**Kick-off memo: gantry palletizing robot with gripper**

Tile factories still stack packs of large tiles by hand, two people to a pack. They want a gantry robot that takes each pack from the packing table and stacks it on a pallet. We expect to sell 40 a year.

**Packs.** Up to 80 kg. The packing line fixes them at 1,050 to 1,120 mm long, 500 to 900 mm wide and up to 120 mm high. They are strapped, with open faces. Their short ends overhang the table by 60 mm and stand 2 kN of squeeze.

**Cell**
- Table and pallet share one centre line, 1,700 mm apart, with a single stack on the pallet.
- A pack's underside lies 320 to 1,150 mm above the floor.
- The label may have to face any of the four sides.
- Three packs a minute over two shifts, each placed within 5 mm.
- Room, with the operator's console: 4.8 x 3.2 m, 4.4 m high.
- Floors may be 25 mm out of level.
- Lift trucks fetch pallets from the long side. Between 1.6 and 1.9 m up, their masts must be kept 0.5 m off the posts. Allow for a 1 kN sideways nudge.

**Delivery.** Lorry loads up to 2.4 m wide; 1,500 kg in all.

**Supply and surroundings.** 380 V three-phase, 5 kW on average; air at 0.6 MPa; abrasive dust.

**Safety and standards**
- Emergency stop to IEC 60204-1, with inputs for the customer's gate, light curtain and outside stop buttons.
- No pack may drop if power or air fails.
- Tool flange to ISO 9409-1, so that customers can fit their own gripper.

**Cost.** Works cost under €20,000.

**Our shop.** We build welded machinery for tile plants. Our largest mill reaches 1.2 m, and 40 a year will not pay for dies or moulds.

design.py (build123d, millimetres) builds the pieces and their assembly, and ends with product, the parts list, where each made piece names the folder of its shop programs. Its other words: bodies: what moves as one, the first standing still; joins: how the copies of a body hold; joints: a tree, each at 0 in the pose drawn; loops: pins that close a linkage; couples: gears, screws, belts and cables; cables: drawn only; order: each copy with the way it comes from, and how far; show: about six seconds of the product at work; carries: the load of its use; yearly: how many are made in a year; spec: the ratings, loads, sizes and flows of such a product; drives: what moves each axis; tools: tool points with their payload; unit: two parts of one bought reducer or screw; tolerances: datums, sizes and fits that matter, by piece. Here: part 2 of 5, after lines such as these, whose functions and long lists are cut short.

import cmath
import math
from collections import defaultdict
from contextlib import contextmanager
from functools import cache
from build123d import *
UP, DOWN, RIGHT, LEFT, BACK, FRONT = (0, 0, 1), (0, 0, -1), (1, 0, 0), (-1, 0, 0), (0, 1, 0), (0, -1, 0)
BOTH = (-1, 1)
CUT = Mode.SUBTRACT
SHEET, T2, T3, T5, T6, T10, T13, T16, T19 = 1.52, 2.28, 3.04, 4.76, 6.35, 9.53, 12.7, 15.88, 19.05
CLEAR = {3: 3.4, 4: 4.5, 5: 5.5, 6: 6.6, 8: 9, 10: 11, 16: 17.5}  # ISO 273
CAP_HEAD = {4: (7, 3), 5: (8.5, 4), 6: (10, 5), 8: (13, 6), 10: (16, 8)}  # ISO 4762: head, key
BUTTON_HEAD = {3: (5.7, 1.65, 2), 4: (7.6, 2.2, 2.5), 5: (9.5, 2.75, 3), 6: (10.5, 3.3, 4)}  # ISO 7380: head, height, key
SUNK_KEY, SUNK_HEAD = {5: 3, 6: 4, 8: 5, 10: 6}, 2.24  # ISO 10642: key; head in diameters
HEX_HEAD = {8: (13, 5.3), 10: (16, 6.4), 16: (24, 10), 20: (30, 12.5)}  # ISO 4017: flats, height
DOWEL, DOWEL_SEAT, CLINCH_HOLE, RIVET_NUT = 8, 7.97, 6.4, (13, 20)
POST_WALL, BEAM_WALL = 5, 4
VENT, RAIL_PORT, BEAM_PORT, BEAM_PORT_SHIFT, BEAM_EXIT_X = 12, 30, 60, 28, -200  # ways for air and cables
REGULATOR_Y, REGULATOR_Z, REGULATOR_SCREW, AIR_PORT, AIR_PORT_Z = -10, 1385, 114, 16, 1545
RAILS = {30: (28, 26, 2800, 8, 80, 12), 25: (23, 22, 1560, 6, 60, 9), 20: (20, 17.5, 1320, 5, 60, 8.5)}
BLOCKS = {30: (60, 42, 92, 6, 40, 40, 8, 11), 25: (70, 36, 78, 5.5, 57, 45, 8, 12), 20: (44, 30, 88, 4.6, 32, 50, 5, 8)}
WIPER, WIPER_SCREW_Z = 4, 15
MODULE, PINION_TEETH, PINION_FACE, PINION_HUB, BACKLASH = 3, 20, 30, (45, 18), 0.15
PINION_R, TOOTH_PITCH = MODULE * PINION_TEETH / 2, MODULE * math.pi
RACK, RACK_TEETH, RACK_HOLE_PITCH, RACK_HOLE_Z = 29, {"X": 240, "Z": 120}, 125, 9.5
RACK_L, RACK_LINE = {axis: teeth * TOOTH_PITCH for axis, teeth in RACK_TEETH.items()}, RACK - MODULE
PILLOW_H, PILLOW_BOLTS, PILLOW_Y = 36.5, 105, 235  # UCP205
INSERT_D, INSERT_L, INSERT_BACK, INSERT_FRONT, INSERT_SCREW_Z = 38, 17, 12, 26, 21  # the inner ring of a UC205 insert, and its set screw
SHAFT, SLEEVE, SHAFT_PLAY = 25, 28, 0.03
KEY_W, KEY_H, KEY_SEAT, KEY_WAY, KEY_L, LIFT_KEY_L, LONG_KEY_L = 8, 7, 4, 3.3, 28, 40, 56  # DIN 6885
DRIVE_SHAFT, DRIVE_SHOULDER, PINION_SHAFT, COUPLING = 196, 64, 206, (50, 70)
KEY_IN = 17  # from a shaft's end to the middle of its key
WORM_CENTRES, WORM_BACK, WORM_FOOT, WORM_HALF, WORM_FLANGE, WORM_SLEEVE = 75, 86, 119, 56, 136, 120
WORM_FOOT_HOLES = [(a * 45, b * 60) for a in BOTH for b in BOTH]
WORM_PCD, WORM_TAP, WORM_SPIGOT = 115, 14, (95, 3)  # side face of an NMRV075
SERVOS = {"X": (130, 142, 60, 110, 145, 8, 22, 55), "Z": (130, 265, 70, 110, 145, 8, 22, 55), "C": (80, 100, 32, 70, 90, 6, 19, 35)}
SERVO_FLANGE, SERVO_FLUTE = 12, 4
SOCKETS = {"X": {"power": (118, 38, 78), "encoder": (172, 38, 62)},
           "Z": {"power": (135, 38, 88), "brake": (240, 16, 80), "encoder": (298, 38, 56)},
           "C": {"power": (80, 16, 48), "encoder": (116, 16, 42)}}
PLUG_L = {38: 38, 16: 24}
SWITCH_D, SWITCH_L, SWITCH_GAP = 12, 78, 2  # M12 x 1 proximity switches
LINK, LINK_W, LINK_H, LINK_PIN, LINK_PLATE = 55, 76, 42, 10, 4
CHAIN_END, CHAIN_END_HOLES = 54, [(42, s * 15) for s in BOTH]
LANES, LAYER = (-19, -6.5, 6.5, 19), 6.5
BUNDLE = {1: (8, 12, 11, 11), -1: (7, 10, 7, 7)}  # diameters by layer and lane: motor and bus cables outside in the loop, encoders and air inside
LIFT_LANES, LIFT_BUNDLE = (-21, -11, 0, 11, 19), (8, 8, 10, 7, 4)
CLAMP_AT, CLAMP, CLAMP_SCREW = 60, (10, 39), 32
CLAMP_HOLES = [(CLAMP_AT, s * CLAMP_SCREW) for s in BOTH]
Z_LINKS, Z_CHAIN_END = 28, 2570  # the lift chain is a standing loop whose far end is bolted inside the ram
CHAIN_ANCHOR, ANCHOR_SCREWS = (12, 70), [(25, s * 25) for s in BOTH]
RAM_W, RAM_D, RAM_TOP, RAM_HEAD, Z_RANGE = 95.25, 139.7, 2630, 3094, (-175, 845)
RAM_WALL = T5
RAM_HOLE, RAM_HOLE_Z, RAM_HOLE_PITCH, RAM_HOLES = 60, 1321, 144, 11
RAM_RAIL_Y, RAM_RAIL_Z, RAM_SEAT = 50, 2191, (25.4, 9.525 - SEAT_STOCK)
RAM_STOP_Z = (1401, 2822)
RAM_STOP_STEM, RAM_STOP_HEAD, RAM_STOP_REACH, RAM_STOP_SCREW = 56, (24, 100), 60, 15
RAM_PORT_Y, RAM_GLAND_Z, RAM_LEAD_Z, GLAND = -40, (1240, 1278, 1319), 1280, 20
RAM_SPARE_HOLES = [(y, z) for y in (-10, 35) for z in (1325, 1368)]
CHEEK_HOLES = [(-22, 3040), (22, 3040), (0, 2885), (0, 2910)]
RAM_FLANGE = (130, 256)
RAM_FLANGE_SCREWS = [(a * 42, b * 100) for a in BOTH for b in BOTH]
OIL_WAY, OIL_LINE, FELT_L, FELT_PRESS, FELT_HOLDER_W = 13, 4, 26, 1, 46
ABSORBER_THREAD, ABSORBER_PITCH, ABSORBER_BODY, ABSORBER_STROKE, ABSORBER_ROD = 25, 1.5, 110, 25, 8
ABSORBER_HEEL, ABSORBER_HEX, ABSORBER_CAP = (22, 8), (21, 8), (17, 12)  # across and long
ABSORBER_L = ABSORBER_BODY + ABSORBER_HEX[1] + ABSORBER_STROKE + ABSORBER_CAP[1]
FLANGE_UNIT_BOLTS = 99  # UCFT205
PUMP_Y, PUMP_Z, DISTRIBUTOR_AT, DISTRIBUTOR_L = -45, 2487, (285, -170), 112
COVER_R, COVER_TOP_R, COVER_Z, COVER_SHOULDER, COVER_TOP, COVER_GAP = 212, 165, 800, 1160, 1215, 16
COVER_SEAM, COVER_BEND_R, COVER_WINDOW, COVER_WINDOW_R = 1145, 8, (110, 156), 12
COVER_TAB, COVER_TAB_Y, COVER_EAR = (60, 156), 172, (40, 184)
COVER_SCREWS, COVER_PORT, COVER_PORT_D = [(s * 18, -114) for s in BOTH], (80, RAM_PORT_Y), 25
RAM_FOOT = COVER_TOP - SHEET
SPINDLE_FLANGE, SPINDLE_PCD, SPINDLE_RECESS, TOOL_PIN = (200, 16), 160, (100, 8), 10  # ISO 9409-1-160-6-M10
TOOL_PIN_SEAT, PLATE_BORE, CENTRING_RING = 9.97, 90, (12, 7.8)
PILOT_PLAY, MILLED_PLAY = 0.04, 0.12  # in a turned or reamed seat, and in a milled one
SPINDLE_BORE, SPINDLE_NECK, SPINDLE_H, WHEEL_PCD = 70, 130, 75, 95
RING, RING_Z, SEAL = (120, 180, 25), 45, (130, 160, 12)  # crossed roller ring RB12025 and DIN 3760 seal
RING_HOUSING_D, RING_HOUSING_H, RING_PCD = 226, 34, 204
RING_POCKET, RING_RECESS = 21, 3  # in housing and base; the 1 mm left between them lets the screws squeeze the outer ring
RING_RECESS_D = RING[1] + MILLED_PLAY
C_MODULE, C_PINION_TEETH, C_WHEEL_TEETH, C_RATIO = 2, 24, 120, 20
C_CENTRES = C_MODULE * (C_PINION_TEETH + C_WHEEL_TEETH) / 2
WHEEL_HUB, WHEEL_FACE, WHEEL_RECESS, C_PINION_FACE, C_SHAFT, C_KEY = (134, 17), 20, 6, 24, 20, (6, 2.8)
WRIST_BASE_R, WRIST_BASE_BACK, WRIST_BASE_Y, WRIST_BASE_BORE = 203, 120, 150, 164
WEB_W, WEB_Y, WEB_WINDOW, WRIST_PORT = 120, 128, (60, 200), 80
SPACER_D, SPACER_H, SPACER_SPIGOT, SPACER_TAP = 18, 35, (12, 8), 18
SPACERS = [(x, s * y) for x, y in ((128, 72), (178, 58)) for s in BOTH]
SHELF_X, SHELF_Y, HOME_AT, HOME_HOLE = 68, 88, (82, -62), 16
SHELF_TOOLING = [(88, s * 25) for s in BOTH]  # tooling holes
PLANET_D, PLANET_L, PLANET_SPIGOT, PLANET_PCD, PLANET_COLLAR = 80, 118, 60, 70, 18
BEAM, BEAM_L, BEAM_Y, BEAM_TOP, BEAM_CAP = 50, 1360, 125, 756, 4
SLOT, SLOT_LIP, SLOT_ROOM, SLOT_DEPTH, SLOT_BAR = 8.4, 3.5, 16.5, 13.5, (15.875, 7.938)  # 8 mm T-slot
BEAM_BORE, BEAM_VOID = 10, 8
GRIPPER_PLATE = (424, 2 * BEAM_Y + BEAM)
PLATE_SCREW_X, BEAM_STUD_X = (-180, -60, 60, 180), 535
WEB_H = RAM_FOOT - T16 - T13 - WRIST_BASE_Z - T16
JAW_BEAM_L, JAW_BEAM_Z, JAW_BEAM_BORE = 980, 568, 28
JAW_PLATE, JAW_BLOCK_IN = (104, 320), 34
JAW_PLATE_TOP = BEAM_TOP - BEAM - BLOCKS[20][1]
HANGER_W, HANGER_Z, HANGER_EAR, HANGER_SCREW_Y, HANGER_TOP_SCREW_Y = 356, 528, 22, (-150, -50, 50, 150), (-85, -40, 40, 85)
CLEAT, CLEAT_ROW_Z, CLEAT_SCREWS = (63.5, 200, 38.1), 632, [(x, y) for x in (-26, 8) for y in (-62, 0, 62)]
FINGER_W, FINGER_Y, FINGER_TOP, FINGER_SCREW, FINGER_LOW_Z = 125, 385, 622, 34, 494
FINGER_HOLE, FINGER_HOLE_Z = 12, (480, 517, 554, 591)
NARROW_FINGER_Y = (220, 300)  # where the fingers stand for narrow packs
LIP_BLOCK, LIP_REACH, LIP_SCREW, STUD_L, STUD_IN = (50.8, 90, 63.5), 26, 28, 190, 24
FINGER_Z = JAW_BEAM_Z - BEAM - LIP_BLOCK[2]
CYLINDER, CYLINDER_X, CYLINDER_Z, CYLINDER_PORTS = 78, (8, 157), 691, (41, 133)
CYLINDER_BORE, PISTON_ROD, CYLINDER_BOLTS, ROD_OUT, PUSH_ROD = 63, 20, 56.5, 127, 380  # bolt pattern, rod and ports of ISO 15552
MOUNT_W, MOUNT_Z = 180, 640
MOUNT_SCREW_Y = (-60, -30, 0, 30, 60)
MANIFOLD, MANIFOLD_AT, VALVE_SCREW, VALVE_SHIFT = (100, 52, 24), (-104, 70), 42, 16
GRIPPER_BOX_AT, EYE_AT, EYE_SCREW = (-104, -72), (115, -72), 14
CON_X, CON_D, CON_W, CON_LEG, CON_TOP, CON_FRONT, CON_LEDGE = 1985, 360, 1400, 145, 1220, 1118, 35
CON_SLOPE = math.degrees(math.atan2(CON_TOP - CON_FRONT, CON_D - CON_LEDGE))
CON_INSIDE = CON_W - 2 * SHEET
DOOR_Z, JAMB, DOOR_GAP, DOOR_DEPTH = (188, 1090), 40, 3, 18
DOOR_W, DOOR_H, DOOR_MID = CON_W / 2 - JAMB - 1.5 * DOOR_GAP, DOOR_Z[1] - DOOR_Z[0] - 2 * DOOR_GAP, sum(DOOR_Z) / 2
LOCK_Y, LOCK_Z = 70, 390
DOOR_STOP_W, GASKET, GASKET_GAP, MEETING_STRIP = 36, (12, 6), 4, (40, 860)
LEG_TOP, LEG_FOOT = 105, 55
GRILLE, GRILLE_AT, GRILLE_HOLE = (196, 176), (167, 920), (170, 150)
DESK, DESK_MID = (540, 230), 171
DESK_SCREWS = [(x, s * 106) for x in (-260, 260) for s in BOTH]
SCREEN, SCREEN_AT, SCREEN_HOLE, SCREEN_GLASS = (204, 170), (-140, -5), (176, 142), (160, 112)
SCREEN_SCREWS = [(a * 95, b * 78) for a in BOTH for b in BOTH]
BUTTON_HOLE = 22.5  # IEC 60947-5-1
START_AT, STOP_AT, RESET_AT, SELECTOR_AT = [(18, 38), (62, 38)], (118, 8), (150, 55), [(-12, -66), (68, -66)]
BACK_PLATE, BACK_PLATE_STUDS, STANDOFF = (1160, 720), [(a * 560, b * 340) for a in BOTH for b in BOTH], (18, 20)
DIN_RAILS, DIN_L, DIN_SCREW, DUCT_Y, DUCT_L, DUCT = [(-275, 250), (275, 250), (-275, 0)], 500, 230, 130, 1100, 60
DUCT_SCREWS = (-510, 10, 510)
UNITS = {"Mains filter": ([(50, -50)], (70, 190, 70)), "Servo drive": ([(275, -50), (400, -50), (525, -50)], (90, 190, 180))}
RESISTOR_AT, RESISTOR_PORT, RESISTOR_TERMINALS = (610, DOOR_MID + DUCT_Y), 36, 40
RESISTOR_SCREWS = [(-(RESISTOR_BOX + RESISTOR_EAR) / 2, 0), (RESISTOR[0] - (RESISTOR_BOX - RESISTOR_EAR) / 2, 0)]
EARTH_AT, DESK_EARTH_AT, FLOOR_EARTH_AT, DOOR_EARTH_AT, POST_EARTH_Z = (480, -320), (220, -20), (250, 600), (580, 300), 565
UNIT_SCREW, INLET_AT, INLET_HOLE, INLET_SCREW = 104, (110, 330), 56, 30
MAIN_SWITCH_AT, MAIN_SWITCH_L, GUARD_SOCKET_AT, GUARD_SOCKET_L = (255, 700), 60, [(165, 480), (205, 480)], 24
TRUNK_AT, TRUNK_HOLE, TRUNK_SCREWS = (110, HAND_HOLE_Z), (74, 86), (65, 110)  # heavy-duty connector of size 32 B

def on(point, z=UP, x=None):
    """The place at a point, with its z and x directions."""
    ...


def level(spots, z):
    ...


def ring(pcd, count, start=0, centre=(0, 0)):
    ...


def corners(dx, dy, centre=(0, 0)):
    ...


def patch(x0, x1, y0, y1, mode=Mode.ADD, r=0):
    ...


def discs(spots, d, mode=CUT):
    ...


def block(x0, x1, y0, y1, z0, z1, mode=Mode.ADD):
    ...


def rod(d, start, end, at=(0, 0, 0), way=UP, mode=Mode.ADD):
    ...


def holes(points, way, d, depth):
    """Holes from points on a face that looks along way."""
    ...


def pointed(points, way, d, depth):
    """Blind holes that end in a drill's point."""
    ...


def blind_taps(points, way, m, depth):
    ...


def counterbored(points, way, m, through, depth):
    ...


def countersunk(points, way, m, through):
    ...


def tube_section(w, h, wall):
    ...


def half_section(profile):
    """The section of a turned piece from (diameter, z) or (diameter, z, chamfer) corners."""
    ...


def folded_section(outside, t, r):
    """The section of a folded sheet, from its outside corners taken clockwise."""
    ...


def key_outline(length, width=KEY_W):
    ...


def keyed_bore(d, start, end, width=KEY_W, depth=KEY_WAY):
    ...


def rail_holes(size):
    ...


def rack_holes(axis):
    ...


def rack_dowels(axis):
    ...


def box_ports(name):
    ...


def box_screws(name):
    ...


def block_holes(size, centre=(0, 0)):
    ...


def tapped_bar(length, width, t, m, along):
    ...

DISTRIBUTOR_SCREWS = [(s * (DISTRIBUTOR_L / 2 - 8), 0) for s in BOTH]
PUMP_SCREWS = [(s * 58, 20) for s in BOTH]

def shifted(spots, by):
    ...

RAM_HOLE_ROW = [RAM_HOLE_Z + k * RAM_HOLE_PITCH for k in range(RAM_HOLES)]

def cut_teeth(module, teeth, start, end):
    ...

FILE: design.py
# ---------------------------------------------------------------- ram

@cache
def make_ram():
    """z = 0 is its foot."""
    with BuildPart() as ram:
        extrude(tube_section(RAM_W, RAM_D, RAM_WALL), amount=RAM_TOP - RAM_FOOT)
        holes([(0, -RAM_D / 2, z - RAM_FOOT) for z in RAM_HOLE_ROW[:-2]], FRONT, RAM_HOLE, RAM_D)
        holes([(x, RAM_D / 2, Z_CHAIN_END - drop - RAM_FOOT) for drop, x in ANCHOR_SCREWS], BACK, CLEAR[8], RAM_WALL)
        holes([(RAM_W / 2, s * RAM_STOP_SCREW, RAM_STOP_Z[0] - RAM_FOOT) for s in BOTH], RIGHT, CLEAR[10], RAM_WALL)
        holes([(RAM_W / 2, RAM_PORT_Y, RAM_LEAD_Z - RAM_FOOT)], RIGHT, AIR_PORT, RAM_WALL)
        holes([(RAM_W / 2, y, z - RAM_FOOT) for y, z in RAM_SPARE_HOLES], RIGHT, 8, RAM_WALL)
        holes([(-RAM_W / 2, RAM_PORT_Y, z - RAM_FOOT) for z in RAM_GLAND_Z], LEFT, GLAND, RAM_WALL)
    return ram.part


@cache
def make_ram_rail_seat():
    return tapped_bar(RAILS[25][2], *RAM_SEAT, 6, rail_holes(25))


@cache
def make_ram_stop_pad():
    return tapped_bar(RAM_STOP_STEM, RAM_SEAT[0], T13, 10, (-RAM_STOP_SCREW, RAM_STOP_SCREW))


@cache
def make_ram_flange():
    with BuildPart() as flange:
        with BuildSketch():
            RectangleRounded(*RAM_FLANGE, 10)
            discs([(0, 0)], WRIST_PORT)
            discs([(x, s * y) for x, y in COVER_SCREWS for s in BOTH], 6)
        extrude(amount=T16)
        countersunk(level(RAM_FLANGE_SCREWS, T16), UP, 10, T16)
    return flange.part


@cache
def make_ram_cheek():
    """The two cheeks and the back are the trough of the lift chain."""
    with BuildPart() as cheek:
        with BuildSketch():
            patch(-RAM_D / 2, RAM_D / 2, 0, RAM_HEAD - RAM_TOP)
            discs([(y, z - RAM_TOP) for y, z in CHEEK_HOLES], CLEAR[6])
            discs([(s * RAM_STOP_SCREW, RAM_STOP_Z[1] - RAM_TOP) for s in BOTH], CLEAR[10])
        extrude(amount=T6)
    return cheek.part


@cache
def make_ram_back():
    with BuildPart() as back:
        with BuildSketch():
            patch(T6 - RAM_W / 2, RAM_W / 2 - T6, 0, RAM_HEAD - RAM_TOP)
            discs([(0, RAM_HOLE_ROW[-1] - RAM_TOP)], RAM_HOLE)
        extrude(amount=RAM_WALL)
    return back.part


@cache
def make_ram_stop():
    """The stem stands between the rails and strikes the shock absorber; the head lands on the guide plate before that bottoms."""
    with BuildPart() as stop:
        with BuildSketch():
            patch(T13, RAM_STOP_REACH, -RAM_STOP_STEM / 2, RAM_STOP_STEM / 2)
            patch(RAM_STOP_REACH - RAM_STOP_HEAD[0], RAM_STOP_REACH, -RAM_STOP_HEAD[1] / 2, RAM_STOP_HEAD[1] / 2, r=3)
        extrude(amount=T19)
        holes([(RAM_STOP_REACH, s * RAM_STOP_SCREW, T19 / 2) for s in BOTH], RIGHT, CLEAR[10], RAM_STOP_REACH)
    return stop.part


def turned(profile):
    with BuildPart() as piece:
        revolve(half_section(profile), Axis.Z)
    return piece.part


# ---------------------------------------------------------------- wrist

SPINDLE_PROFILE = [(SPINDLE_RECESS[0], 0, 1), (SPINDLE_FLANGE[0], 0, 1), (*SPINDLE_FLANGE, 1), (SPINDLE_NECK, SPINDLE_FLANGE[1]), (SPINDLE_NECK, RING_Z, 0.5),
                   (RING[0], RING_Z), (RING[0], SPINDLE_H, 1), (SPINDLE_BORE, SPINDLE_H, 1), (SPINDLE_BORE, SPINDLE_RECESS[1], 1), SPINDLE_RECESS]
CENTRING_PROFILE = [(SPINDLE_BORE, -CENTRING_RING[0], 2), (PLATE_BORE - MILLED_PLAY, -CENTRING_RING[0], 1), (PLATE_BORE - MILLED_PLAY, 0),
                    (SPINDLE_RECESS[0] - PILOT_PLAY, 0), (SPINDLE_RECESS[0] - PILOT_PLAY, CENTRING_RING[1], 1), (SPINDLE_BORE, CENTRING_RING[1], 1)]
HOUSING_PROFILE = [(SEAL[1], -RING_HOUSING_H, 1), (RING_HOUSING_D, -RING_HOUSING_H, 1), (RING_HOUSING_D, 0, 1), (RING[1], 0, 1),
                   (RING[1], -RING_POCKET), (SEAL[1], -RING_POCKET, 0.5)]
RING_SCREWS, GREASE_AT = ring(RING_PCD, 12, 15), (-RING_HOUSING_D / 2, 0, RING[2] / 2 - RING_POCKET)
GREASE_WAY, GREASE_TAP = (5, (RING_HOUSING_D - RING[1]) / 2 + 1), (6, 8)
TOOL_PIN_AT = ring(SPINDLE_PCD, 1, 90)[0]
TOOL_SCREWS = [(x, y) for x, y in ring(SPINDLE_PCD, 6) if abs(y) > CYLINDER / 2]  # the four that a driver reaches past the cylinders
WHEEL_H, WHEEL_TIP, C_PINION_TIP = WHEEL_HUB[1] + WHEEL_FACE, C_MODULE * (C_WHEEL_TEETH + 2), C_MODULE * (C_PINION_TEETH + 2)
WHEEL_PROFILE = [(RING[0] + PILOT_PLAY, 0, 0.5), (WHEEL_HUB[0], 0, 0.5), WHEEL_HUB, (WHEEL_TIP, WHEEL_HUB[1]), (WHEEL_TIP, WHEEL_H),
                 (SPINDLE_BORE, WHEEL_H, 1), (SPINDLE_BORE, WHEEL_RECESS, 1), (RING[0] + PILOT_PLAY, WHEEL_RECESS)]
C_PINION_PROFILE = [(C_SHAFT, 0, 0.5), (C_PINION_TIP, 0), (C_PINION_TIP, C_PINION_FACE), (C_SHAFT, C_PINION_FACE, 0.5)]
SPIGOT_D = SPACER_SPIGOT[0] - PILOT_PLAY
SPACER_PROFILE = [(0, -SPACER_SPIGOT[1]), (SPIGOT_D, -SPACER_SPIGOT[1], 0.5), (SPIGOT_D, 0), (SPACER_D, 0, 0.5), (SPACER_D, SPACER_H, 0.5), (SPIGOT_D, SPACER_H),
                  (SPIGOT_D, SPACER_H + SPACER_SPIGOT[1], 0.5), (0, SPACER_H + SPACER_SPIGOT[1])]


@cache
def make_spindle():
    """z = 0 is the tool face, to ISO 9409-1-160-6-M10."""
    with BuildPart() as spindle:
        revolve(half_section(SPINDLE_PROFILE), Axis.Z)
        holes(level(ring(SPINDLE_PCD, 6), 0), DOWN, 10, SPINDLE_FLANGE[1])
        holes([(*TOOL_PIN_AT, 0)], DOWN, TOOL_PIN, SPINDLE_FLANGE[1])
        blind_taps(level(ring(WHEEL_PCD, 6, 30), SPINDLE_H), UP, 8, 16)
        pointed(level(ring(WHEEL_PCD, 1), SPINDLE_H), UP, DOWEL, 14)
    return spindle.part


@cache
def make_centring_ring():
    return turned(CENTRING_PROFILE)


@cache
def make_bearing_housing():
    with BuildPart() as housing:
        revolve(half_section(HOUSING_PROFILE), Axis.Z)
        blind_taps(level(RING_SCREWS, 0), UP, 8, 16)
        holes([GREASE_AT], LEFT, *GREASE_WAY)  # to the outer ring's grease groove
        holes([GREASE_AT], LEFT, *GREASE_TAP)
    return housing.part


@cache
def make_wrist_wheel():
    with BuildPart() as wheel:
        revolve(half_section(WHEEL_PROFILE), Axis.Z)
        holes(level(ring(WHEEL_PCD, 6, 30), WHEEL_H), UP, CLEAR[8], WHEEL_H)
        holes(level(ring(WHEEL_PCD, 1), WHEEL_H), UP, DOWEL_SEAT, WHEEL_H)
        holes([(*HOME_AT, WHEEL_H)], UP, HOME_HOLE, WHEEL_FACE)
        cut_teeth(C_MODULE, C_WHEEL_TEETH, WHEEL_HUB[1], WHEEL_H)
    return wheel.part


@cache
def make_wrist_pinion():
    with BuildPart() as pinion:
        revolve(half_section(C_PINION_PROFILE), Axis.Z)
        cut_teeth(C_MODULE, C_PINION_TEETH, 0, C_PINION_FACE)
        keyed_bore(C_SHAFT, 0, C_PINION_FACE, *C_KEY)
    return pinion.part


@cache
def make_wrist_base():
    """Its recess, milled after welding, centres on the bearing's outer ring and clamps it in the housing."""
    with BuildPart() as base:
        with BuildSketch():
            Circle(WRIST_BASE_R)
            patch(-WRIST_BASE_BACK, 2 * WRIST_BASE_R, -WRIST_BASE_Y, WRIST_BASE_Y, Mode.INTERSECT, 50)
            RectangleRounded(COVER_EAR[0], 2 * COVER_EAR[1], 10)
            discs([(0, s * COVER_TAB_Y) for s in BOTH], 6)
            discs([(0, 0)], WRIST_BASE_BORE)
            discs([(C_CENTRES, 0)], 36)  # round the pinion's end washer
            discs(SPACERS, SPACER_SPIGOT[0])
        extrude(amount=T16)
        rod(RING_RECESS_D, 0, RING_RECESS, mode=CUT)
        countersunk(level(RING_SCREWS, T16), UP, 8, T16)
    return base.part


@cache
def make_wrist_web():
    with BuildPart() as web:
        with BuildSketch():
            Rectangle(WEB_W, WEB_H)
            SlotOverall(WEB_WINDOW[1], WEB_WINDOW[0], rotation=90, mode=CUT)
        extrude(amount=T10)
    return web.part


@cache
def make_wrist_top():
    with BuildPart() as top:
        with BuildSketch():
            Rectangle(WEB_W, 2 * (WEB_Y + T10))
            discs([(0, 0)], WRIST_PORT)
            discs(RAM_FLANGE_SCREWS, 10)
        extrude(amount=T13)
    return top.part


@cache
def make_drive_shelf():
    with BuildPart() as shelf:
        with BuildSketch():
            Circle(WRIST_BASE_R)
            patch(SHELF_X, 2 * WRIST_BASE_R, -SHELF_Y, SHELF_Y, Mode.INTERSECT, 8)
            discs([(C_CENTRES, 0)], PLANET_SPIGOT)
            discs(ring(PLANET_PCD, 4, 45, (C_CENTRES, 0)) + SHELF_TOOLING, CLEAR[6])
            discs(SPACERS, SPACER_SPIGOT[0])
            discs([HOME_AT], SWITCH_D)
        extrude(amount=T10)
    return shelf.part


@cache
def make_shelf_spacer():
    """Its spigots stand in reamed holes and fix the gears' centres."""
    with BuildPart() as spacer:
        revolve(half_section(SPACER_PROFILE), Axis.Z)
        blind_taps([(0, 0, -SPACER_SPIGOT[1])], DOWN, 8, SPACER_TAP)
        blind_taps([(0, 0, SPACER_H + SPACER_SPIGOT[1])], UP, 8, SPACER_TAP)
    return spacer.part


@cache
def make_cover_shell():
    gap = math.degrees(math.asin(COVER_GAP / 2 / COVER_R))
    with BuildPart() as shell:
        with BuildSketch(Plane.XZ.rotated((0, 0, 180 + gap))):
            patch(COVER_R - SHEET, COVER_R, 0, COVER_SEAM - COVER_Z)
        revolve(axis=Axis.Z, revolution_arc=180 - 2 * gap)
    return shell.part


@cache
def make_cover_tab():
    with BuildPart() as tab:
        with BuildSketch():
            Circle(COVER_R - SHEET)
            patch(-COVER_TAB[0] / 2, COVER_TAB[0] / 2, -COVER_R, -COVER_TAB[1], Mode.INTERSECT)
            with Locations((0, -COVER_TAB_Y)):
                SlotCenterToCenter(6, CLEAR[6], rotation=90, mode=CUT)
        extrude(amount=T3)
    return tab.part


CAP_OUTSIDE = [(COVER_R, COVER_TOP - COVER_SEAM), (COVER_R, COVER_TOP - COVER_SHOULDER), (COVER_TOP_R, 0), (0, 0)]


@cache
def make_cover_cap():
    """Half of a spun dish, with its top face down."""
    with BuildPart() as cap:
        revolve(Plane.XZ * folded_section(CAP_OUTSIDE, SHEET, COVER_BEND_R), Axis.Z)
        split(bisect_by=Plane(origin=(0, COVER_GAP / 2, 0), z_dir=BACK))
        with BuildSketch():
            RectangleRounded(*COVER_WINDOW, COVER_WINDOW_R)
        extrude(amount=SHEET, mode=CUT)
        holes([(x, -y, 0) for x, y in COVER_SCREWS], DOWN, CLEAR[6], SHEET)
        holes([(COVER_PORT[0], -COVER_PORT[1], 0)], DOWN, COVER_PORT_D, SHEET)
    return cap.part


# ---------------------------------------------------------------- gripper

def t_slots(places):
    """T-slots that open along +x of each place."""
    with Locations(*places):
        patch(-SLOT_LIP, 0, -SLOT / 2, SLOT / 2, CUT)
        patch(-SLOT_DEPTH, -SLOT_LIP, -SLOT_ROOM / 2, SLOT_ROOM / 2, CUT)


def corner_voids(w, h):
    with Locations(*corners(w - BEAM_VOID - 6, h - BEAM_VOID - 6)):
        RectangleRounded(BEAM_VOID, BEAM_VOID, 1.5, mode=CUT)


@cache
def make_main_beam():
    with BuildPart() as beam:
        with BuildSketch(Plane.YZ):
            RectangleRounded(BEAM, BEAM, 2)
            t_slots([Rot(0, 0, 90 * k) * Pos(BEAM / 2, 0) for k in range(4)])
            corner_voids(BEAM, BEAM)
            discs([(0, 0)], BEAM_BORE)
        extrude(amount=BEAM_L / 2, both=True)
    return beam.part


STUD_HOLES = [(s * y, 0, BEAM) for s in BOTH for y in (*NARROW_FINGER_Y, FINGER_Y)]


@cache
def make_jaw_beam():
    with BuildPart() as beam:
        with BuildSketch(Plane.YZ):
            RectangleRounded(BEAM, 2 * BEAM, 2)
            t_slots([Rot(0, 0, turn) * Pos(BEAM / 2, s * BEAM / 2) for turn in (0, 180) for s in BOTH])
            corner_voids(BEAM, 2 * BEAM)
            discs([(0, 0)], JAW_BEAM_BORE)
            discs([(0, s * BEAM / 2) for s in BOTH], BEAM_BORE)
            for s in BOTH:
                patch(-10, 10, s * 35, s * 47, CUT, 2)
                patch(s * 17, s * 22, -12, 12, CUT, 2)
        extrude(amount=JAW_BEAM_L / 2, both=True)
        holes(STUD_HOLES, UP, CLEAR[16], 2 * BEAM)
    return beam.part


def slot_bar(m, along):
    return tapped_bar(max(along) - min(along) + 30, *SLOT_BAR, m, along)


@cache
def make_rail_slot_bar():
    return slot_bar(5, rail_holes(20))


@cache
def make_plate_slot_bar():
    return slot_bar(8, PLATE_SCREW_X)


@cache
def make_hanger_slot_bar():
    return slot_bar(8, HANGER_SCREW_Y)


@cache
def make_finger_slot_bar():
    return slot_bar(8, (-FINGER_SCREW, FINGER_SCREW))


PLATE_SCREWS, PLATE_BOLTS = ([(x, s * BEAM_Y) for x in row for s in BOTH] for row in (PLATE_SCREW_X[::3], PLATE_SCREW_X[1:3]))
VALVE_SCREWS, EYE_SCREWS = ([(s * x, 0) for s in BOTH] for x in (VALVE_SCREW, EYE_SCREW))
MOUNT_SCREWS = [(s * (CYLINDER_X[1] + T16 / 2), y) for s in BOTH for y in MOUNT_SCREW_Y]


@cache
def make_gripper_plate():
    with BuildPart() as plate:
        with BuildSketch():
            RectangleRounded(*GRIPPER_PLATE, 3)
            discs([(0, 0)], PLATE_BORE)
            discs(TOOL_SCREWS, CLEAR[10])
            discs(PLATE_BOLTS, CLEAR[8])
            discs(shifted(VALVE_SCREWS, MANIFOLD_AT) + shifted(box_screws("Gripper box"), GRIPPER_BOX_AT) + shifted(EYE_SCREWS, EYE_AT), 5)
        extrude(amount=T19)
        countersunk(level(PLATE_SCREWS + MOUNT_SCREWS, T19), UP, 8, T19)
        holes([(*TOOL_PIN_AT, T19)], UP, TOOL_PIN_SEAT, T19)
    return plate.part


@cache
def make_cylinder_mount():
    top = BEAM_TOP - CYLINDER_Z
    with BuildPart() as mount:
        with BuildSketch():
            patch(-MOUNT_W / 2, MOUNT_W / 2, MOUNT_Z - CYLINDER_Z, top)
            discs([(0, 0)], PISTON_ROD + 4)
            discs(corners(CYLINDER_BOLTS, CYLINDER_BOLTS), CLEAR[8])
        extrude(amount=T16)
        blind_taps([(y, top, T16 / 2) for y in MOUNT_SCREW_Y], BACK, 8, 19)
    return mount.part


JAW_BLOCK_SCREWS = [p for s in BOTH for p in block_holes(20, (-JAW_BLOCK_IN, s * BEAM_Y))]
HANGER_SCREWS = [(y, JAW_BEAM_Z + s * BEAM / 2 - CYLINDER_Z) for y in HANGER_SCREW_Y for s in BOTH]
HANGER_TOP_SCREWS = [(y, JAW_PLATE_TOP - T16 / 2 - CYLINDER_Z) for y in HANGER_TOP_SCREW_Y]
HANGER_CLEAT_SCREWS = [(y, CLEAT_ROW_Z - CYLINDER_Z) for y in HANGER_TOP_SCREW_Y]
FINGER_SCREWS = [(s * FINGER_SCREW, z - FINGER_Z) for z in (JAW_BEAM_Z + BEAM / 2, FINGER_LOW_Z) for s in BOTH]

@cache
def make_jaw_plate():
    """x = 0 is the middle of the jaw beam."""
    with BuildPart() as plate:
        with BuildSketch():
            patch(BEAM / 2 - JAW_PLATE[0], BEAM / 2, -JAW_PLATE[1] / 2, JAW_PLATE[1] / 2)
            discs(JAW_BLOCK_SCREWS, CLEAR[5])
        extrude(amount=T16)
        blind_taps([(BEAM / 2, y, T16 / 2) for y in HANGER_TOP_SCREW_Y], RIGHT, 8, 22)
        countersunk(level(CLEAT_SCREWS, T16), UP, 8, T16)
    return plate.part


@cache
def make_jaw_cleat():
    """It fills the corner under the jaw plate, z = 0, and gives the hanger a second row of screws: 360 N m of grip is 2 kN in each."""
    w, length, h = CLEAT
    with BuildPart() as cleat:
        block(BEAM / 2 - w, BEAM / 2, -length / 2, length / 2, -h, 0)
        blind_taps(level(CLEAT_SCREWS, 0), UP, 8, 22)
        blind_taps([(BEAM / 2, y, CLEAT_ROW_Z - JAW_PLATE_TOP + T16) for y in HANGER_TOP_SCREW_Y], RIGHT, 8, 22)
    return cleat.part


@cache
def make_jaw_hanger():
    """Its origin is on the cylinder's axis."""
    with BuildPart() as hanger:
        with BuildSketch():
            patch(-HANGER_W / 2, HANGER_W / 2, HANGER_Z - CYLINDER_Z, JAW_PLATE_TOP - CYLINDER_Z + 3, r=3)
            patch(-HANGER_EAR, HANGER_EAR, -2 * HANGER_EAR, HANGER_EAR, r=12)
            discs([(0, 0)], CLEAR[16])
            discs(HANGER_SCREWS, CLEAR[8])
        extrude(amount=T16)
        countersunk(level(HANGER_TOP_SCREWS + HANGER_CLEAT_SCREWS, T16), UP, 8, T16)
    return hanger.part


@cache
def make_finger():
    with BuildPart() as finger:
        with BuildSketch():
            patch(-FINGER_W / 2, FINGER_W / 2, 0, FINGER_TOP - FINGER_Z, r=3)
            discs([(0, z - FINGER_Z) for z in FINGER_HOLE_Z], FINGER_HOLE)
        extrude(amount=T13)
        counterbored(level(FINGER_SCREWS, T13), UP, 8, T13, 8)
    return finger.part


@cache
def make_lip_block():
    w, length, h = LIP_BLOCK
    with BuildPart() as piece:
        block(-w / 2, w / 2, -length / 2, length / 2, 0, h)
        blind_taps([(0, 0, h)], UP, 16, STUD_IN + 4)
        blind_taps([(-w / 2, s * FINGER_SCREW, FINGER_LOW_Z - FINGER_Z) for s in BOTH], LEFT, 8, 18)
        blind_taps(level(LIP_SCREWS, 0), DOWN, 5, 13)
    return piece.part


LIP_SCREWS = corners(LIP_SCREW, 2 * LIP_SCREW)


@cache
def make_lip():
    """It reaches under the pack."""
    with BuildPart() as lip:
        with BuildSketch():
            patch(-LIP_BLOCK[0] / 2 - T13 - LIP_REACH, LIP_BLOCK[0] / 2, -LIP_BLOCK[1] / 2, LIP_BLOCK[1] / 2, r=4)
        extrude(amount=T5)
        countersunk(level(LIP_SCREWS, 0), DOWN, 5, T5)
    return lip.part


# ---------------------------------------------------------------- console (x = 0 is its back, z = 0 the floor)

DESK_PLACE = Pos(CON_LEDGE, 0, CON_TOP) * Rot(0, CON_SLOPE, 0) * Pos(DESK_MID, 0, 0) * Rot(0, 0, 90)
RESISTOR_PLACE = on((0, *RESISTOR_AT), LEFT, FRONT)
CON_OUTLINE = [(0, CON_LEG), (0, CON_TOP), (CON_LEDGE, CON_TOP), (CON_D, CON_FRONT)]


@cache
def make_console_hood():
    """Back, ledge, desk and the lip over the doors."""
    with BuildPart() as hood:
        extrude(Plane.XZ * folded_section(CON_OUTLINE + [(CON_D, DOOR_Z[1])], SHEET, SHEET), amount=CON_INSIDE / 2, both=True)
        with BuildSketch(Plane(DESK_PLACE)):
            RectangleRounded(DESK[0] - 40, DESK[1] - 40, 5)
            discs(DESK_SCREWS, CLINCH_HOLE, Mode.ADD)
        extrude(amount=5, both=True, mode=CUT)
        with BuildSketch(Plane(RESISTOR_PLACE)):
            Circle(COVER_PORT_D / 2)
            discs(RESISTOR_SCREWS, CLINCH_HOLE, Mode.ADD)
        extrude(amount=-SHEET, mode=CUT)
    return hood.part


@cache
def make_console_floor():
    with BuildPart() as floor:
        extrude(Plane.XZ * folded_section([(CON_D, DOOR_Z[0]), (CON_D, CON_LEG), (SHEET, CON_LEG)], SHEET, SHEET), amount=CON_INSIDE / 2, both=True)
    return floor.part


@cache
def make_console_side(far):
    with BuildPart() as side:
        with BuildSketch():
            Polygon((CON_D, CON_LEG), *CON_OUTLINE[::-1], align=None)
            with Locations(GRILLE_AT):
                Rectangle(*GRILLE_HOLE, mode=CUT)
            if far:  # for the mains inlet, the main switch and the sockets of robot and guards
                for spot in (INLET_AT, MAIN_SWITCH_AT):
                    discs([spot], INLET_HOLE)
                    discs(corners(2 * INLET_SCREW, 2 * INLET_SCREW, spot), CLEAR[5])
                discs(GUARD_SOCKET_AT, BUTTON_HOLE)
                with Locations(TRUNK_AT):
                    RectangleRounded(*TRUNK_HOLE, 2, mode=CUT)
                    discs(corners(*TRUNK_SCREWS), CLEAR[5])
        extrude(amount=SHEET)
    return side.part


def strip(length, width, t):
    with BuildPart() as piece:
        with BuildSketch():
            Rectangle(length, width)
        extrude(amount=t)
    return piece.part


@cache
def make_door_jamb():
    """An angle along x, with its heel at the door's opening."""
    with BuildPart() as jamb:
        extrude(Plane.YZ * folded_section([(0, -DOOR_DEPTH), (0, 0), (JAMB - SHEET, 0)], T2, T2), amount=(DOOR_Z[1] - DOOR_Z[0]) / 2, both=True)
    return jamb.part


@cache
def make_door_stop():
    return strip(CON_INSIDE, DOOR_STOP_W, T3)


@cache
def make_door_gasket():
    return strip(CON_W - 2 * JAMB, *GASKET)


@cache
def make_side_stop():
    return strip(DOOR_Z[1] - DOOR_Z[0] - DOOR_STOP_W, JAMB - SHEET + DOOR_STOP_W / 2, T3)


@cache
def make_side_gasket():
    return strip(DOOR_Z[1] - DOOR_Z[0] - 2 * GASKET[0], *GASKET)


@cache
def make_meeting_strip():
    return strip(MEETING_STRIP[1], MEETING_STRIP[0], T3)


DOOR_Y = (DOOR_W + DOOR_GAP) / 2


@cache
def make_door(locked):
    """A pan with its face on z = 0 and open corners."""
    bend = 2 * SHEET
    w, h = DOOR_W / 2 - bend, DOOR_H / 2 - bend
    with BuildPart() as door:
        block(-w, w, -h, h, -SHEET, 0)
        for plane, across, length in ((Plane.XZ, w, h), (Plane.YZ, h, w)):
            edge = across + bend
            with BuildSketch(plane):
                add(folded_section([(-edge, -DOOR_DEPTH), (-edge, 0), (edge, 0), (edge, -DOOR_DEPTH)], SHEET, SHEET))
                patch(-across, across, -DOOR_DEPTH, DOOR_DEPTH, CUT)
            extrude(amount=length - 1, both=True)
        if locked:
            holes([(LOCK_Y - DOOR_Y, s * LOCK_Z, 0) for s in BOTH], UP, BUTTON_HOLE, SHEET)
    return door.part


@cache
def make_console_leg():
    """A tapered angle with its heel on the z axis."""
    with BuildPart() as leg:
        extrude(Plane.XY.offset(T3) * folded_section([(LEG_TOP, 0), (0, 0), (0, LEG_TOP)], T3, T3), amount=CON_LEG - T3, dir=UP)
        for plane in (Plane.XZ, Plane.YZ):
            with BuildSketch(plane):
                Polygon((LEG_FOOT, T3), (LEG_TOP, T3), (LEG_TOP, CON_LEG), align=None)
            extrude(amount=T3, both=True, mode=CUT)
    return leg.part


@cache
def make_leg_pad():
    with BuildPart() as pad:
        add(strip(LEG_FOOT, LEG_FOOT, T3))
        holes([(4, 4, T3)], UP, CLEAR[10], T3)  # for a floor anchor
    return pad.part


@cache
def make_desk_panel():
    with BuildPart() as panel:
        with BuildSketch():
            RectangleRounded(*DESK, 4)
            with Locations(SCREEN_AT):
                Rectangle(*SCREEN_HOLE, mode=CUT)
                discs(SCREEN_SCREWS, CLEAR[4])
            discs(START_AT + SELECTOR_AT + [STOP_AT, RESET_AT], BUTTON_HOLE)
            discs(DESK_SCREWS, CLEAR[5])
        extrude(amount=T3)
    return panel.part


STANDOFF_PROFILE = [(8, 0), (STANDOFF[0], 0, 0.5), (*STANDOFF, 0.5), (8, STANDOFF[1])]
RAIL_SCREW_SPOTS = [(x + s * DIN_SCREW, y) for x, y in DIN_RAILS for s in BOTH]
UNIT_SCREW_SPOTS = [(x, y + s * UNIT_SCREW) for spots, _ in UNITS.values() for x, y in spots for s in BOTH]
DUCT_SCREW_SPOTS = [(x, DUCT_Y) for x in DUCT_SCREWS]
BOARD_NUTS = RAIL_SCREW_SPOTS + UNIT_SCREW_SPOTS + DUCT_SCREW_SPOTS + [EARTH_AT]


@cache
def make_standoff():
    return turned(STANDOFF_PROFILE)


@cache
def make_back_plate():
    with BuildPart() as plate:
        with BuildSketch():
            RectangleRounded(*BACK_PLATE, 5)
            discs(BACK_PLATE_STUDS, CLEAR[8])
            discs(BOARD_NUTS, CLINCH_HOLE)
        extrude(amount=T2)
    return plate.part


# ---------------------------------------------------------------- bought parts

def hexagon(flats, start, end, mode=Mode.ADD):
    with BuildSketch(Plane.XY.offset(start), mode=Mode.PRIVATE) as outline:
        RegularPolygon(flats / 2, 6, major_radius=False)
    extrude(outline.sketch, amount=end - start, mode=mode)


@cache
def make_screw(standard, m, length):
    with BuildPart() as screw:
        rod(m, -length, 0)
        if standard == "ISO4762":
            rod(CAP_HEAD[m][0], 0, m)
            hexagon(CAP_HEAD[m][1], 0.45 * m, m, CUT)
        elif standard == "ISO4017":
            hexagon(HEX_HEAD[m][0], 0, HEX_HEAD[m][1])
        elif standard == "ISO7380":
            d, h, key = BUTTON_HEAD[m]
            revolve(half_section([(0, 0), (d, 0), (d, 0.15 * h), (0.8 * d, 0.65 * h), (0.5 * d, h), (0, h)]), Axis.Z)
            hexagon(key, 0.3 * h, h, CUT)
        elif standard == "ISO10642":
            revolve(half_section([(0, -SUNK_HEAD * m / 2), (SUNK_HEAD * m, 0), (0, 0)]), Axis.Z)
            hexagon(SUNK_KEY[m], -0.44 * m, 0, CUT)
        elif standard == "ISO4026":
            hexagon(m / 2, -m / 2, 0, CUT)
    return screw.part


@cache
def make_nut(m, flats, height):
    with BuildPart() as nut:
        hexagon(flats, 0, height)
        rod(m, 0, height, mode=CUT)
    return nut.part


@cache
def make_rivet_nut():
    d, length = RIVET_NUT
    return turned([(10, -length), (d, -length, 0.5), (d, 0), (10, 0)])


@cache
def make_clinch_nut():
    return turned([(5, -0.9), (CLINCH_HOLE, -0.9), (CLINCH_HOLE, 0), (8.7, 0), (8.7, 2), (5, 2)])


@cache
def make_washer(bore, d, t):
    return turned([(bore, 0), (d, 0), (d, t), (bore, t)])


@cache
def make_dowel(length, d=DOWEL):
    return turned([(0, 0), (d, 0, d / 10), (d, length, d / 10), (0, length)])


@cache
def make_key(length):
    with BuildPart() as key:
        extrude(key_outline(length), amount=KEY_H)
    return key.part


@cache
def make_guide_rail(size):
    w, h, length, m, _, sunk = RAILS[size]
    with BuildPart() as rail:
        with BuildSketch(Plane.YZ):
            patch(-w / 2, w / 2, 0, h)
            discs([(s * (w / 2 + 0.1 * h), 0.55 * h) for s in BOTH], 0.45 * h)
        extrude(amount=length / 2, both=True)
        counterbored([(x, 0, h) for x in rail_holes(size)], UP, m, h, sunk)
    return rail.part


def wiper_screws(size, x):
    return [(x, s * (BLOCKS[size][0] + RAILS[size][0]) / 4, WIPER_SCREW_Z) for s in BOTH]


def oil_port_height(size):
    return (RAILS[size][1] + BLOCKS[size][1]) / 2


def saddle(size, length, less):
    w, h, _, gap = BLOCKS[size][:4]
    block(-length / 2, length / 2, less - w / 2, w / 2 - less, gap, h - less)
    block(-length, length, -RAILS[size][0] / 2 - 0.05, RAILS[size][0] / 2 + 0.05, 0, RAILS[size][1] + 0.05, CUT)


@cache
def make_guide_block(size):
    _, h, length, _, _, _, m, depth = BLOCKS[size]
    with BuildPart() as piece:
        saddle(size, length, 0)
        holes(level(block_holes(size), h), UP, m, depth)
        for s in BOTH:
            holes(wiper_screws(size, s * length / 2), (s, 0, 0), 3, 7)
    return piece.part


@cache
def make_wiper(size):
    with BuildPart() as wiper:
        saddle(size, WIPER, 1)
        holes(wiper_screws(size, WIPER / 2), RIGHT, CLEAR[3], WIPER)
        holes([(WIPER / 2, 0, oil_port_height(size))], RIGHT, OIL_LINE + 1, WIPER)
    return wiper.part


@cache
def make_rack(axis):
    slope, depth, end = math.tan(math.radians(20)), 2.25 * MODULE, RACK_L[axis] / 2
    mouth = TOOTH_PITCH / 4 + MODULE * slope
    teeth = []
    for k in range(RACK_TEETH[axis]):
        x = k * TOOTH_PITCH - end
        teeth += [(x + mouth - depth * slope, RACK - depth), (x + mouth, RACK), (x + TOOTH_PITCH - mouth, RACK), (x + TOOTH_PITCH - mouth + depth * slope, RACK - depth)]
    with BuildPart() as rack:
        with BuildSketch(Plane.XZ):
            Polygon((-end, RACK - depth), (-end, 0), (end, 0), (end, RACK - depth), *teeth[::-1], align=None)
        extrude(amount=RACK / 2, both=True)
        counterbored([(x, -RACK / 2, RACK_HOLE_Z) for x in rack_holes(axis)], FRONT, 8, RACK, 9)
        holes([(x, -RACK / 2, RACK_HOLE_Z) for x in rack_dowels(axis)], FRONT, DOWEL, RACK)
    return rack.part


@cache
def make_pillow_block():
    """Its axis is z and its foot faces +y."""
    with BuildPart() as housing:
        rod(68, -14, 14)
        block(-70, 70, PILLOW_H - 15, PILLOW_H, -17, 17)
        rod(INSERT_D + 0.1, -20, 20, mode=CUT)
        holes([(s * PILLOW_BOLTS / 2, PILLOW_H, 0) for s in BOTH], BACK, 13, 15)
    return housing.part


@cache
def make_flange_bearing():
    with BuildPart() as housing:
        with BuildSketch(Plane.XY.offset(-INSERT_L)):
            SlotOverall(124, 34)
        extrude(amount=13)
        rod(68, -INSERT_L, 12)
        rod(INSERT_D + 0.1, -20, 20, mode=CUT)
        holes([(s * FLANGE_UNIT_BOLTS / 2, 0, -INSERT_L) for s in BOTH], DOWN, 12, 13)
    return housing.part


@cache
def make_bearing_insert():
    with BuildPart() as insert:
        rod(INSERT_D, -INSERT_BACK, INSERT_FRONT)
        rod(SHAFT, -20, 30, mode=CUT)
        holes([(0, -INSERT_D / 2, INSERT_SCREW_Z)], FRONT, 6, INSERT_D / 2)
    return insert.part


@cache
def make_coupling():
    d, length = COUPLING
    with BuildPart() as coupling:
        revolve(half_section([(SHAFT, 0, 1), (d, 0, 1), (d, length, 1), (SHAFT, length, 1)]), Axis.Z)
        keyed_bore(SHAFT, 0, length)
        holes([(-d / 2, 0, z) for z in (KEY_IN, length - KEY_IN)], LEFT, 8, d / 2)
    return coupling.part


@cache
def make_reducer_case():
    """The output runs along y and the worm stands upright."""
    spigot, pcd, m = SERVOS["X"][3:6]
    worm = (WORM_CENTRES, 0, 0)
    with BuildPart() as case:
        with BuildSketch(Plane.XZ) as outline:
            patch(-WORM_BACK, WORM_FOOT, -WORM_BACK, WORM_BACK)
            fillet(outline.vertices().group_by(Axis.X)[0], 45)
        extrude(amount=WORM_HALF, both=True)
        rod(WORM_SPIGOT[0] - PILOT_PLAY, -WORM_HALF - WORM_SPIGOT[1], WORM_HALF + WORM_SPIGOT[1], way=BACK)
        for y in (-30, -10, 10, 30):  # cooling ribs
            block(-WORM_BACK, 6 - WORM_BACK, y - 5, y + 5, -WORM_BACK, WORM_BACK, CUT)
        with Locations((WORM_CENTRES, 0, WORM_BACK)):
            Cone(43, 55, WORM_FLANGE - 16 - WORM_BACK, align=(Align.CENTER, Align.CENTER, Align.MIN))
        with BuildSketch(Plane.XY.offset(WORM_FLANGE)):
            with Locations(worm):
                RectangleRounded(140, 140, 8)
        extrude(amount=-16)
        rod(126, -30, 30, way=BACK, mode=CUT)
        rod(50, -WORM_SLEEVE / 2, WORM_SLEEVE / 2, way=BACK, mode=CUT)
        rod(40, -70, WORM_FLANGE, worm, mode=CUT)
        rod(spigot + 0.05, WORM_FLANGE - 6, WORM_FLANGE, worm, mode=CUT)
        holes(level(ring(pcd, 4, 45, worm), WORM_FLANGE), UP, m, 16)
        holes([(x, -WORM_HALF, z) for x, z in ring(WORM_PCD, 4, 45)], FRONT, 8, WORM_TAP)
        holes([(WORM_FOOT, y, z) for y, z in WORM_FOOT_HOLES], RIGHT, 10, 22)  # blind tapped holes
    return case.part


@cache
def make_worm_wheel():
    with BuildPart() as wheel:
        rod(49.9, -WORM_SLEEVE / 2, WORM_SLEEVE / 2)
        rod(64, -29.9, 29.9)
        rod(120, -16, 16)
        keyed_bore(SLEEVE, -WORM_SLEEVE / 2, WORM_SLEEVE / 2)
    return wheel.part


@cache
def make_worm():
    shaft, length = SERVOS["X"][6:]
    with BuildPart() as worm:
        rod(28, -60, 70)
        rod(39.9, -69.9, -56)
        rod(39.9, 62, WORM_FLANGE - 8)
        keyed_bore(shaft, WORM_FLANGE - length, WORM_FLANGE, *C_KEY)
    return worm.part


@cache
def make_servo_stator(axis):
    """Flange on z = 0, body above it, sockets toward +x."""
    square, length, cap, spigot, pcd, m, shaft, _ = SERVOS[axis]
    notch = square - pcd / math.sqrt(2) + CAP_HEAD[m][0] + 5
    with BuildPart() as stator:
        with BuildSketch():
            RectangleRounded(square, square, 6)
        extrude(amount=length)
        with BuildSketch(Plane.XY.offset(SERVO_FLANGE)):
            with Locations(*corners(square, square)):
                RectangleRounded(notch, notch, 7)
            with PolarLocations(square / 2, 4):  # the flutes of the extruded case
                with GridLocations(0, square - notch - 4 * SERVO_FLUTE, 1, 2):
                    Circle(SERVO_FLUTE / 2)
        extrude(amount=length, mode=CUT)
        revolve(half_section([(0, length), (0.8 * square, length), (0.8 * square, length + cap, 6), (0, length + cap)]), Axis.Z)
        rod(spigot, -3, 0)
        for z, d, reach in SOCKETS[axis].values():
            rod(d - 6, 0, reach + 8, (0, 0, z), RIGHT)
            block(0, reach, -d / 2, d / 2, z - d / 2, z + d / 2)
        rod(0.5 * square + 1, 20, length - 25, mode=CUT)
        rod(shaft + 0.1, -3, length, mode=CUT)
        holes(level(ring(pcd, 4, 45), 0), DOWN, CLEAR[m], SERVO_FLANGE)
    return stator.part


@cache
def make_servo_rotor(axis):
    square, length = SERVOS[axis][:2]
    shaft, out = SERVOS[axis][6:]
    with BuildPart() as rotor:
        rod(shaft, -out, length - 2)
        rod(0.5 * square, 20.1, length - 25.1)
        block(0, shaft / 2 + 2.5, -C_KEY[0] / 2, C_KEY[0] / 2, 3 - out, -10)  # its key
    return rotor.part


@cache
def make_motor_plug(d):
    return turned([(d - 6, 0), (d + 2, 0, 1), (d + 2, 12, 1), (d - 2, 12), (d - 2, PLUG_L[d], 3), (0, PLUG_L[d]), (0, 8), (d - 6, 8)])


@cache
def make_planetary_case():
    square, _, _, spigot, pcd, m = SERVOS["C"][:6]
    with BuildPart() as case:
        rod(PLANET_SPIGOT - 0.05, -3, 0)
        rod(PLANET_D, 0, PLANET_L - 30)
        block(-square / 2, square / 2, -square / 2, square / 2, PLANET_L - 30, PLANET_L)
        rod(25.1, -3, 20, mode=CUT)
        rod(56, 20, 70, mode=CUT)
        rod(34.1, 70, PLANET_L, mode=CUT)
        rod(47.1, 78, 90, mode=CUT)
        rod(spigot + 0.05, PLANET_L - 4, PLANET_L, mode=CUT)
        holes(level(ring(PLANET_PCD, 4, 45), 0), DOWN, 6, 14)
        holes(level(ring(pcd, 4, 45), PLANET_L), UP, m, 16)
    return case.part


PLANET_TIP = 0.5 - PLANET_COLLAR - C_PINION_FACE


@cache
def make_planet_carrier():
    with BuildPart() as carrier:
        rod(54, 20.1, 48)
        rod(25, -PLANET_COLLAR, 21)
        rod(C_SHAFT, PLANET_TIP, 0)
        block(0, C_SHAFT / 2 + 2.5, -C_KEY[0] / 2, C_KEY[0] / 2, PLANET_TIP + 2, -PLANET_COLLAR - 2)  # its key
        holes([(0, 0, PLANET_TIP)], DOWN, 6, 16)
    return carrier.part


@cache
def make_sun_shaft():
    shaft, length = SERVOS["C"][6:]
    with BuildPart() as sun:
        rod(44, 48.2, 69.9)
        rod(34, 60, PLANET_L - 6)
        rod(47, 78.1, 89.9)  # its bearing
        keyed_bore(shaft, PLANET_L - length, PLANET_L, *C_KEY)
    return sun.part


@cache
def make_roller_ring(outer):
    middle = (RING[0] + RING[1]) / 2
    seat, race = (RING[1], middle + 0.1) if outer else (RING[0], middle)
    return turned([(seat, 0, 1), (race, 0), (race, RING[2]), (seat, RING[2], 1)])


@cache
def make_shaft_seal():
    bore, d, h = SEAL[0], SEAL[1] + 0.3, SEAL[2]  # its rubber jacket is over size
    return turned([(bore, 0), (d, 0), (d, h), (d - 5, h), (d - 5, 3), (bore + 6, 3), (bore + 6, h - 3), (bore, h - 3)])


@cache
def make_buffer(d, h, m, stud):
    return turned([(0, -stud), (m, -stud), (m, 0), (d, 0), (d, h, 2), (0, h)])


@cache
def make_lift_buffer():
    """A shock absorber with its heel on z = 0."""
    nose = ABSORBER_BODY + ABSORBER_HEX[1]
    with BuildPart() as absorber:
        rod(ABSORBER_HEEL[0], 0, ABSORBER_HEEL[1])
        rod(ABSORBER_THREAD, ABSORBER_HEEL[1], ABSORBER_BODY)
        hexagon(ABSORBER_HEX[0], ABSORBER_BODY, nose)
        rod(ABSORBER_ROD, nose, nose + ABSORBER_STROKE)
        rod(ABSORBER_CAP[0], nose + ABSORBER_STROKE, ABSORBER_L)
    return absorber.part


@cache
def make_proximity_switch():
    """Its face is on z = 0."""
    return turned([(0, 0), (SWITCH_D, 0), (SWITCH_D, SWITCH_L), (0, SWITCH_L)])


def link_plates(x, toward, inner):
    """A pair of round-ended side plates about the joint at x: inner ones carry the pins, outer ones the eyes."""
    y = LINK_W / 2 - (1.5 * LINK_PLATE + 0.2 if inner else LINK_PLATE / 2)
    for s in BOTH:
        rod(LINK_H, -LINK_PLATE / 2, LINK_PLATE / 2, (x, s * y, 0), BACK)
        block(x, x + toward * LINK / 2, s * y - LINK_PLATE / 2, s * y + LINK_PLATE / 2, -LINK_H / 2, LINK_H / 2)
        if inner:
            rod(LINK_PIN, y, LINK_W / 2 + 0.5, (x, 0, 0), (0, s, 0))
        else:
            rod(LINK_PIN + 0.2, -LINK_PLATE / 2, LINK_PLATE / 2, (x, s * y, 0), BACK, CUT)


LINK_INSIDE = LINK_W / 2 - 2 * LINK_PLATE - 0.2


def link_web(x0, x1):
    for s in BOTH:
        block(x0, x1, s * (LINK_INSIDE - 0.5), s * LINK_W / 2, -LINK_H / 2, LINK_H / 2)


@cache
def make_chain_link():
    with BuildPart() as link:
        link_plates(0, 1, False)
        link_plates(LINK, -1, True)
        link_web(LINK / 2 - 2, LINK / 2 + 2)
        for s in BOTH:  # cross bars
            block(LINK / 2 - 15, LINK / 2 + 15, 0.5 - LINK_INSIDE, LINK_INSIDE - 0.5, s * (LINK_H / 2 - LINK_PLATE), s * LINK_H / 2)
    return link.part


@cache
def make_chain_end(pins):
    """An end bracket, with pins or with eyes."""
    with BuildPart() as end:
        link_plates(0, 1, pins)
        link_web(LINK / 2 - 1, CHAIN_END)
        block(LINK / 2, CHAIN_END, -LINK_INSIDE, LINK_INSIDE, -LINK_H / 2, LINK_PLATE - LINK_H / 2)
        holes(level(CHAIN_END_HOLES, -LINK_H / 2), DOWN, CLEAR[5], LINK_PLATE)
    return end.part


@cache
def make_pump_head():
    """Its back is on z = 0, y is up and y = 0 is the lid."""
    with BuildPart() as head:
        block(-68, 68, 0, 32, 0, 3)
        block(-68, 68, -4, 2, 0, 122)
        block(-46, 46, 2, 92, 3, 88)
        holes(level(PUMP_SCREWS, 3), UP, CLEAR[6], 3)
    return head.part


@cache
def make_pump_tank():
    with BuildPart() as tank:
        block(-63, 63, -130, -4, 4, 116)
        fillet(tank.edges().filter_by(Axis.Y), 10)
        block(-57, 57, -126, -4, 10, 110, CUT)
    return tank.part


@cache
def make_pump_cap():
    return turned([(0, 0), (26, 0), (26, 14), (32, 14), (32, 32, 2), (0, 32)])


DISTRIBUTOR_PORTS = [(15 * k - 37.5, y) for y in (7, -7) for k in range(6)][:11]


@cache
def make_oil_distributor():
    with BuildPart() as bar:
        block(-DISTRIBUTOR_L / 2, DISTRIBUTOR_L / 2, -14, 14, 0, 22)
        for x, y in DISTRIBUTOR_PORTS:
            rod(11, 22, 44, (x, y, 0))
        holes(level(DISTRIBUTOR_SCREWS, 22), UP, CLEAR[5], 22)
    return bar.part


@cache
def make_junction_box(name):
    half = box_screws(name)[1][0] + 8
    with BuildPart() as box:
        block(-half, half, -22, 22, 0, 20)
        for x, y in box_ports(name):
            rod(13, 20, 28, (x, y, 0))
        holes(level(box_screws(name), 20), UP, CLEAR[5], 20)
    return box.part


@cache
def make_grease_nipple():
    with BuildPart() as nipple:
        revolve(half_section([(2, -5.5), (6, -5.5), (6, 3), (4.5, 4), (4.5, 6), (6.5, 7), (5, 10), (2, 10)]), Axis.Z)
        hexagon(7, 0, 3)
    return nipple.part


AIR_INLET_AT, INLET_THREAD, INLET_PITCH = (-33, 48, 78), 20.96, 1.814  # G1/2
BOWL_AT, BOWL_THREAD, GAUGE_AT, GAUGE_THREAD = (0, 15, 78), 58, (33, 48, 78), 10


@cache
def make_regulator_body():
    """Its back plate is on z = 0 and y is up."""
    with BuildPart() as body:
        block(-28, 28, -REGULATOR_SCREW - 9, REGULATOR_SCREW + 9, 0, 4)
        block(-20, 20, 25, 70, 4, 50)
        block(-33, 33, 15, 80, 45, 111)
        rod(40, 80, 98, (0, 0, BOWL_AT[2]), BACK)
        holes([BOWL_AT], FRONT, BOWL_THREAD, 11)
        holes([GAUGE_AT], RIGHT, GAUGE_THREAD, 11)
        holes([AIR_INLET_AT], LEFT, INLET_THREAD, 14)
        holes([(0, s * REGULATOR_SCREW, 4) for s in BOTH], UP, CLEAR[5], 4)
    return body.part


@cache
def make_regulator_bowl():
    with BuildPart() as bowl:
        revolve(half_section([(52, -8), (BOWL_THREAD, -8), (BOWL_THREAD, 0), (66, 0), (66, 120, 6), (0, 120), (0, 114), (52, 114)]), Axis.Z)
        for z in (20, 65):  # sight windows
            block(-5, 5, 31, 34, z, z + 35, CUT)
    return bowl.part


@cache
def make_regulator_gauge():
    return turned([(0, -8), (GAUGE_THREAD, -8), (GAUGE_THREAD, 0), (14, 0), (14, 6), (42, 6), (42, 26, 2), (34, 26), (34, 24), (0, 24)])


@cache
def make_gland():
    with BuildPart() as gland:
        revolve(half_section([(0, -RAM_WALL - 1), (GLAND, -RAM_WALL - 1), (GLAND, 0), (23, 0), (23, 28, 4), (0, 28)]), Axis.Z)
        hexagon(24, 0, 5)
        rod(10.5, -10, 30, mode=CUT)
    return gland.part


@cache
def make_grommet(hole, wall):
    return turned([(hole - 5, -2), (hole + 2, -2), (hole + 2, 0), (hole, 0), (hole, wall), (hole + 6, wall), (hole + 6, wall + 2), (hole - 5, wall + 2)])


def bundle_holes(side):
    """Across, up and diameter of each cable in the travel chain; side turns the bundle over."""
    return [(across, side * layer * LAYER, d) for layer, sizes in BUNDLE.items() for across, d in zip(LANES, sizes)]


@cache
def make_cable_clamp(place):
    """Its origin is that of the chain's end bracket."""
    cables = {"Tray": bundle_holes(-1), "Arm": bundle_holes(1), "Ram": [(-across, 0, d) for across, d in zip(LIFT_LANES, LIFT_BUNDLE)]}
    t, h = CLAMP
    with BuildPart() as clamp:
        block(CLAMP_AT - t / 2, CLAMP_AT + t / 2, -LINK_W / 2, LINK_W / 2, -LINK_H / 2, h - LINK_H / 2)
        for y, z, d in cables[place]:
            rod(d, -t, t, (CLAMP_AT, y, z), RIGHT, CUT)
        holes(level(CLAMP_HOLES, -LINK_H / 2), DOWN, CLEAR[5], h)
    return clamp.part


@cache
def make_port_grommet():
    """It grips the cables where they hang down the post."""
    with BuildPart() as grommet:
        add(make_grommet(BEAM_PORT, BEAM_WALL))
        rod(BEAM_PORT - 4, -2, 16)
        for y, x, d in bundle_holes(-1):
            rod(d, -2, 16, (x, y, 0), mode=CUT)
    return grommet.part
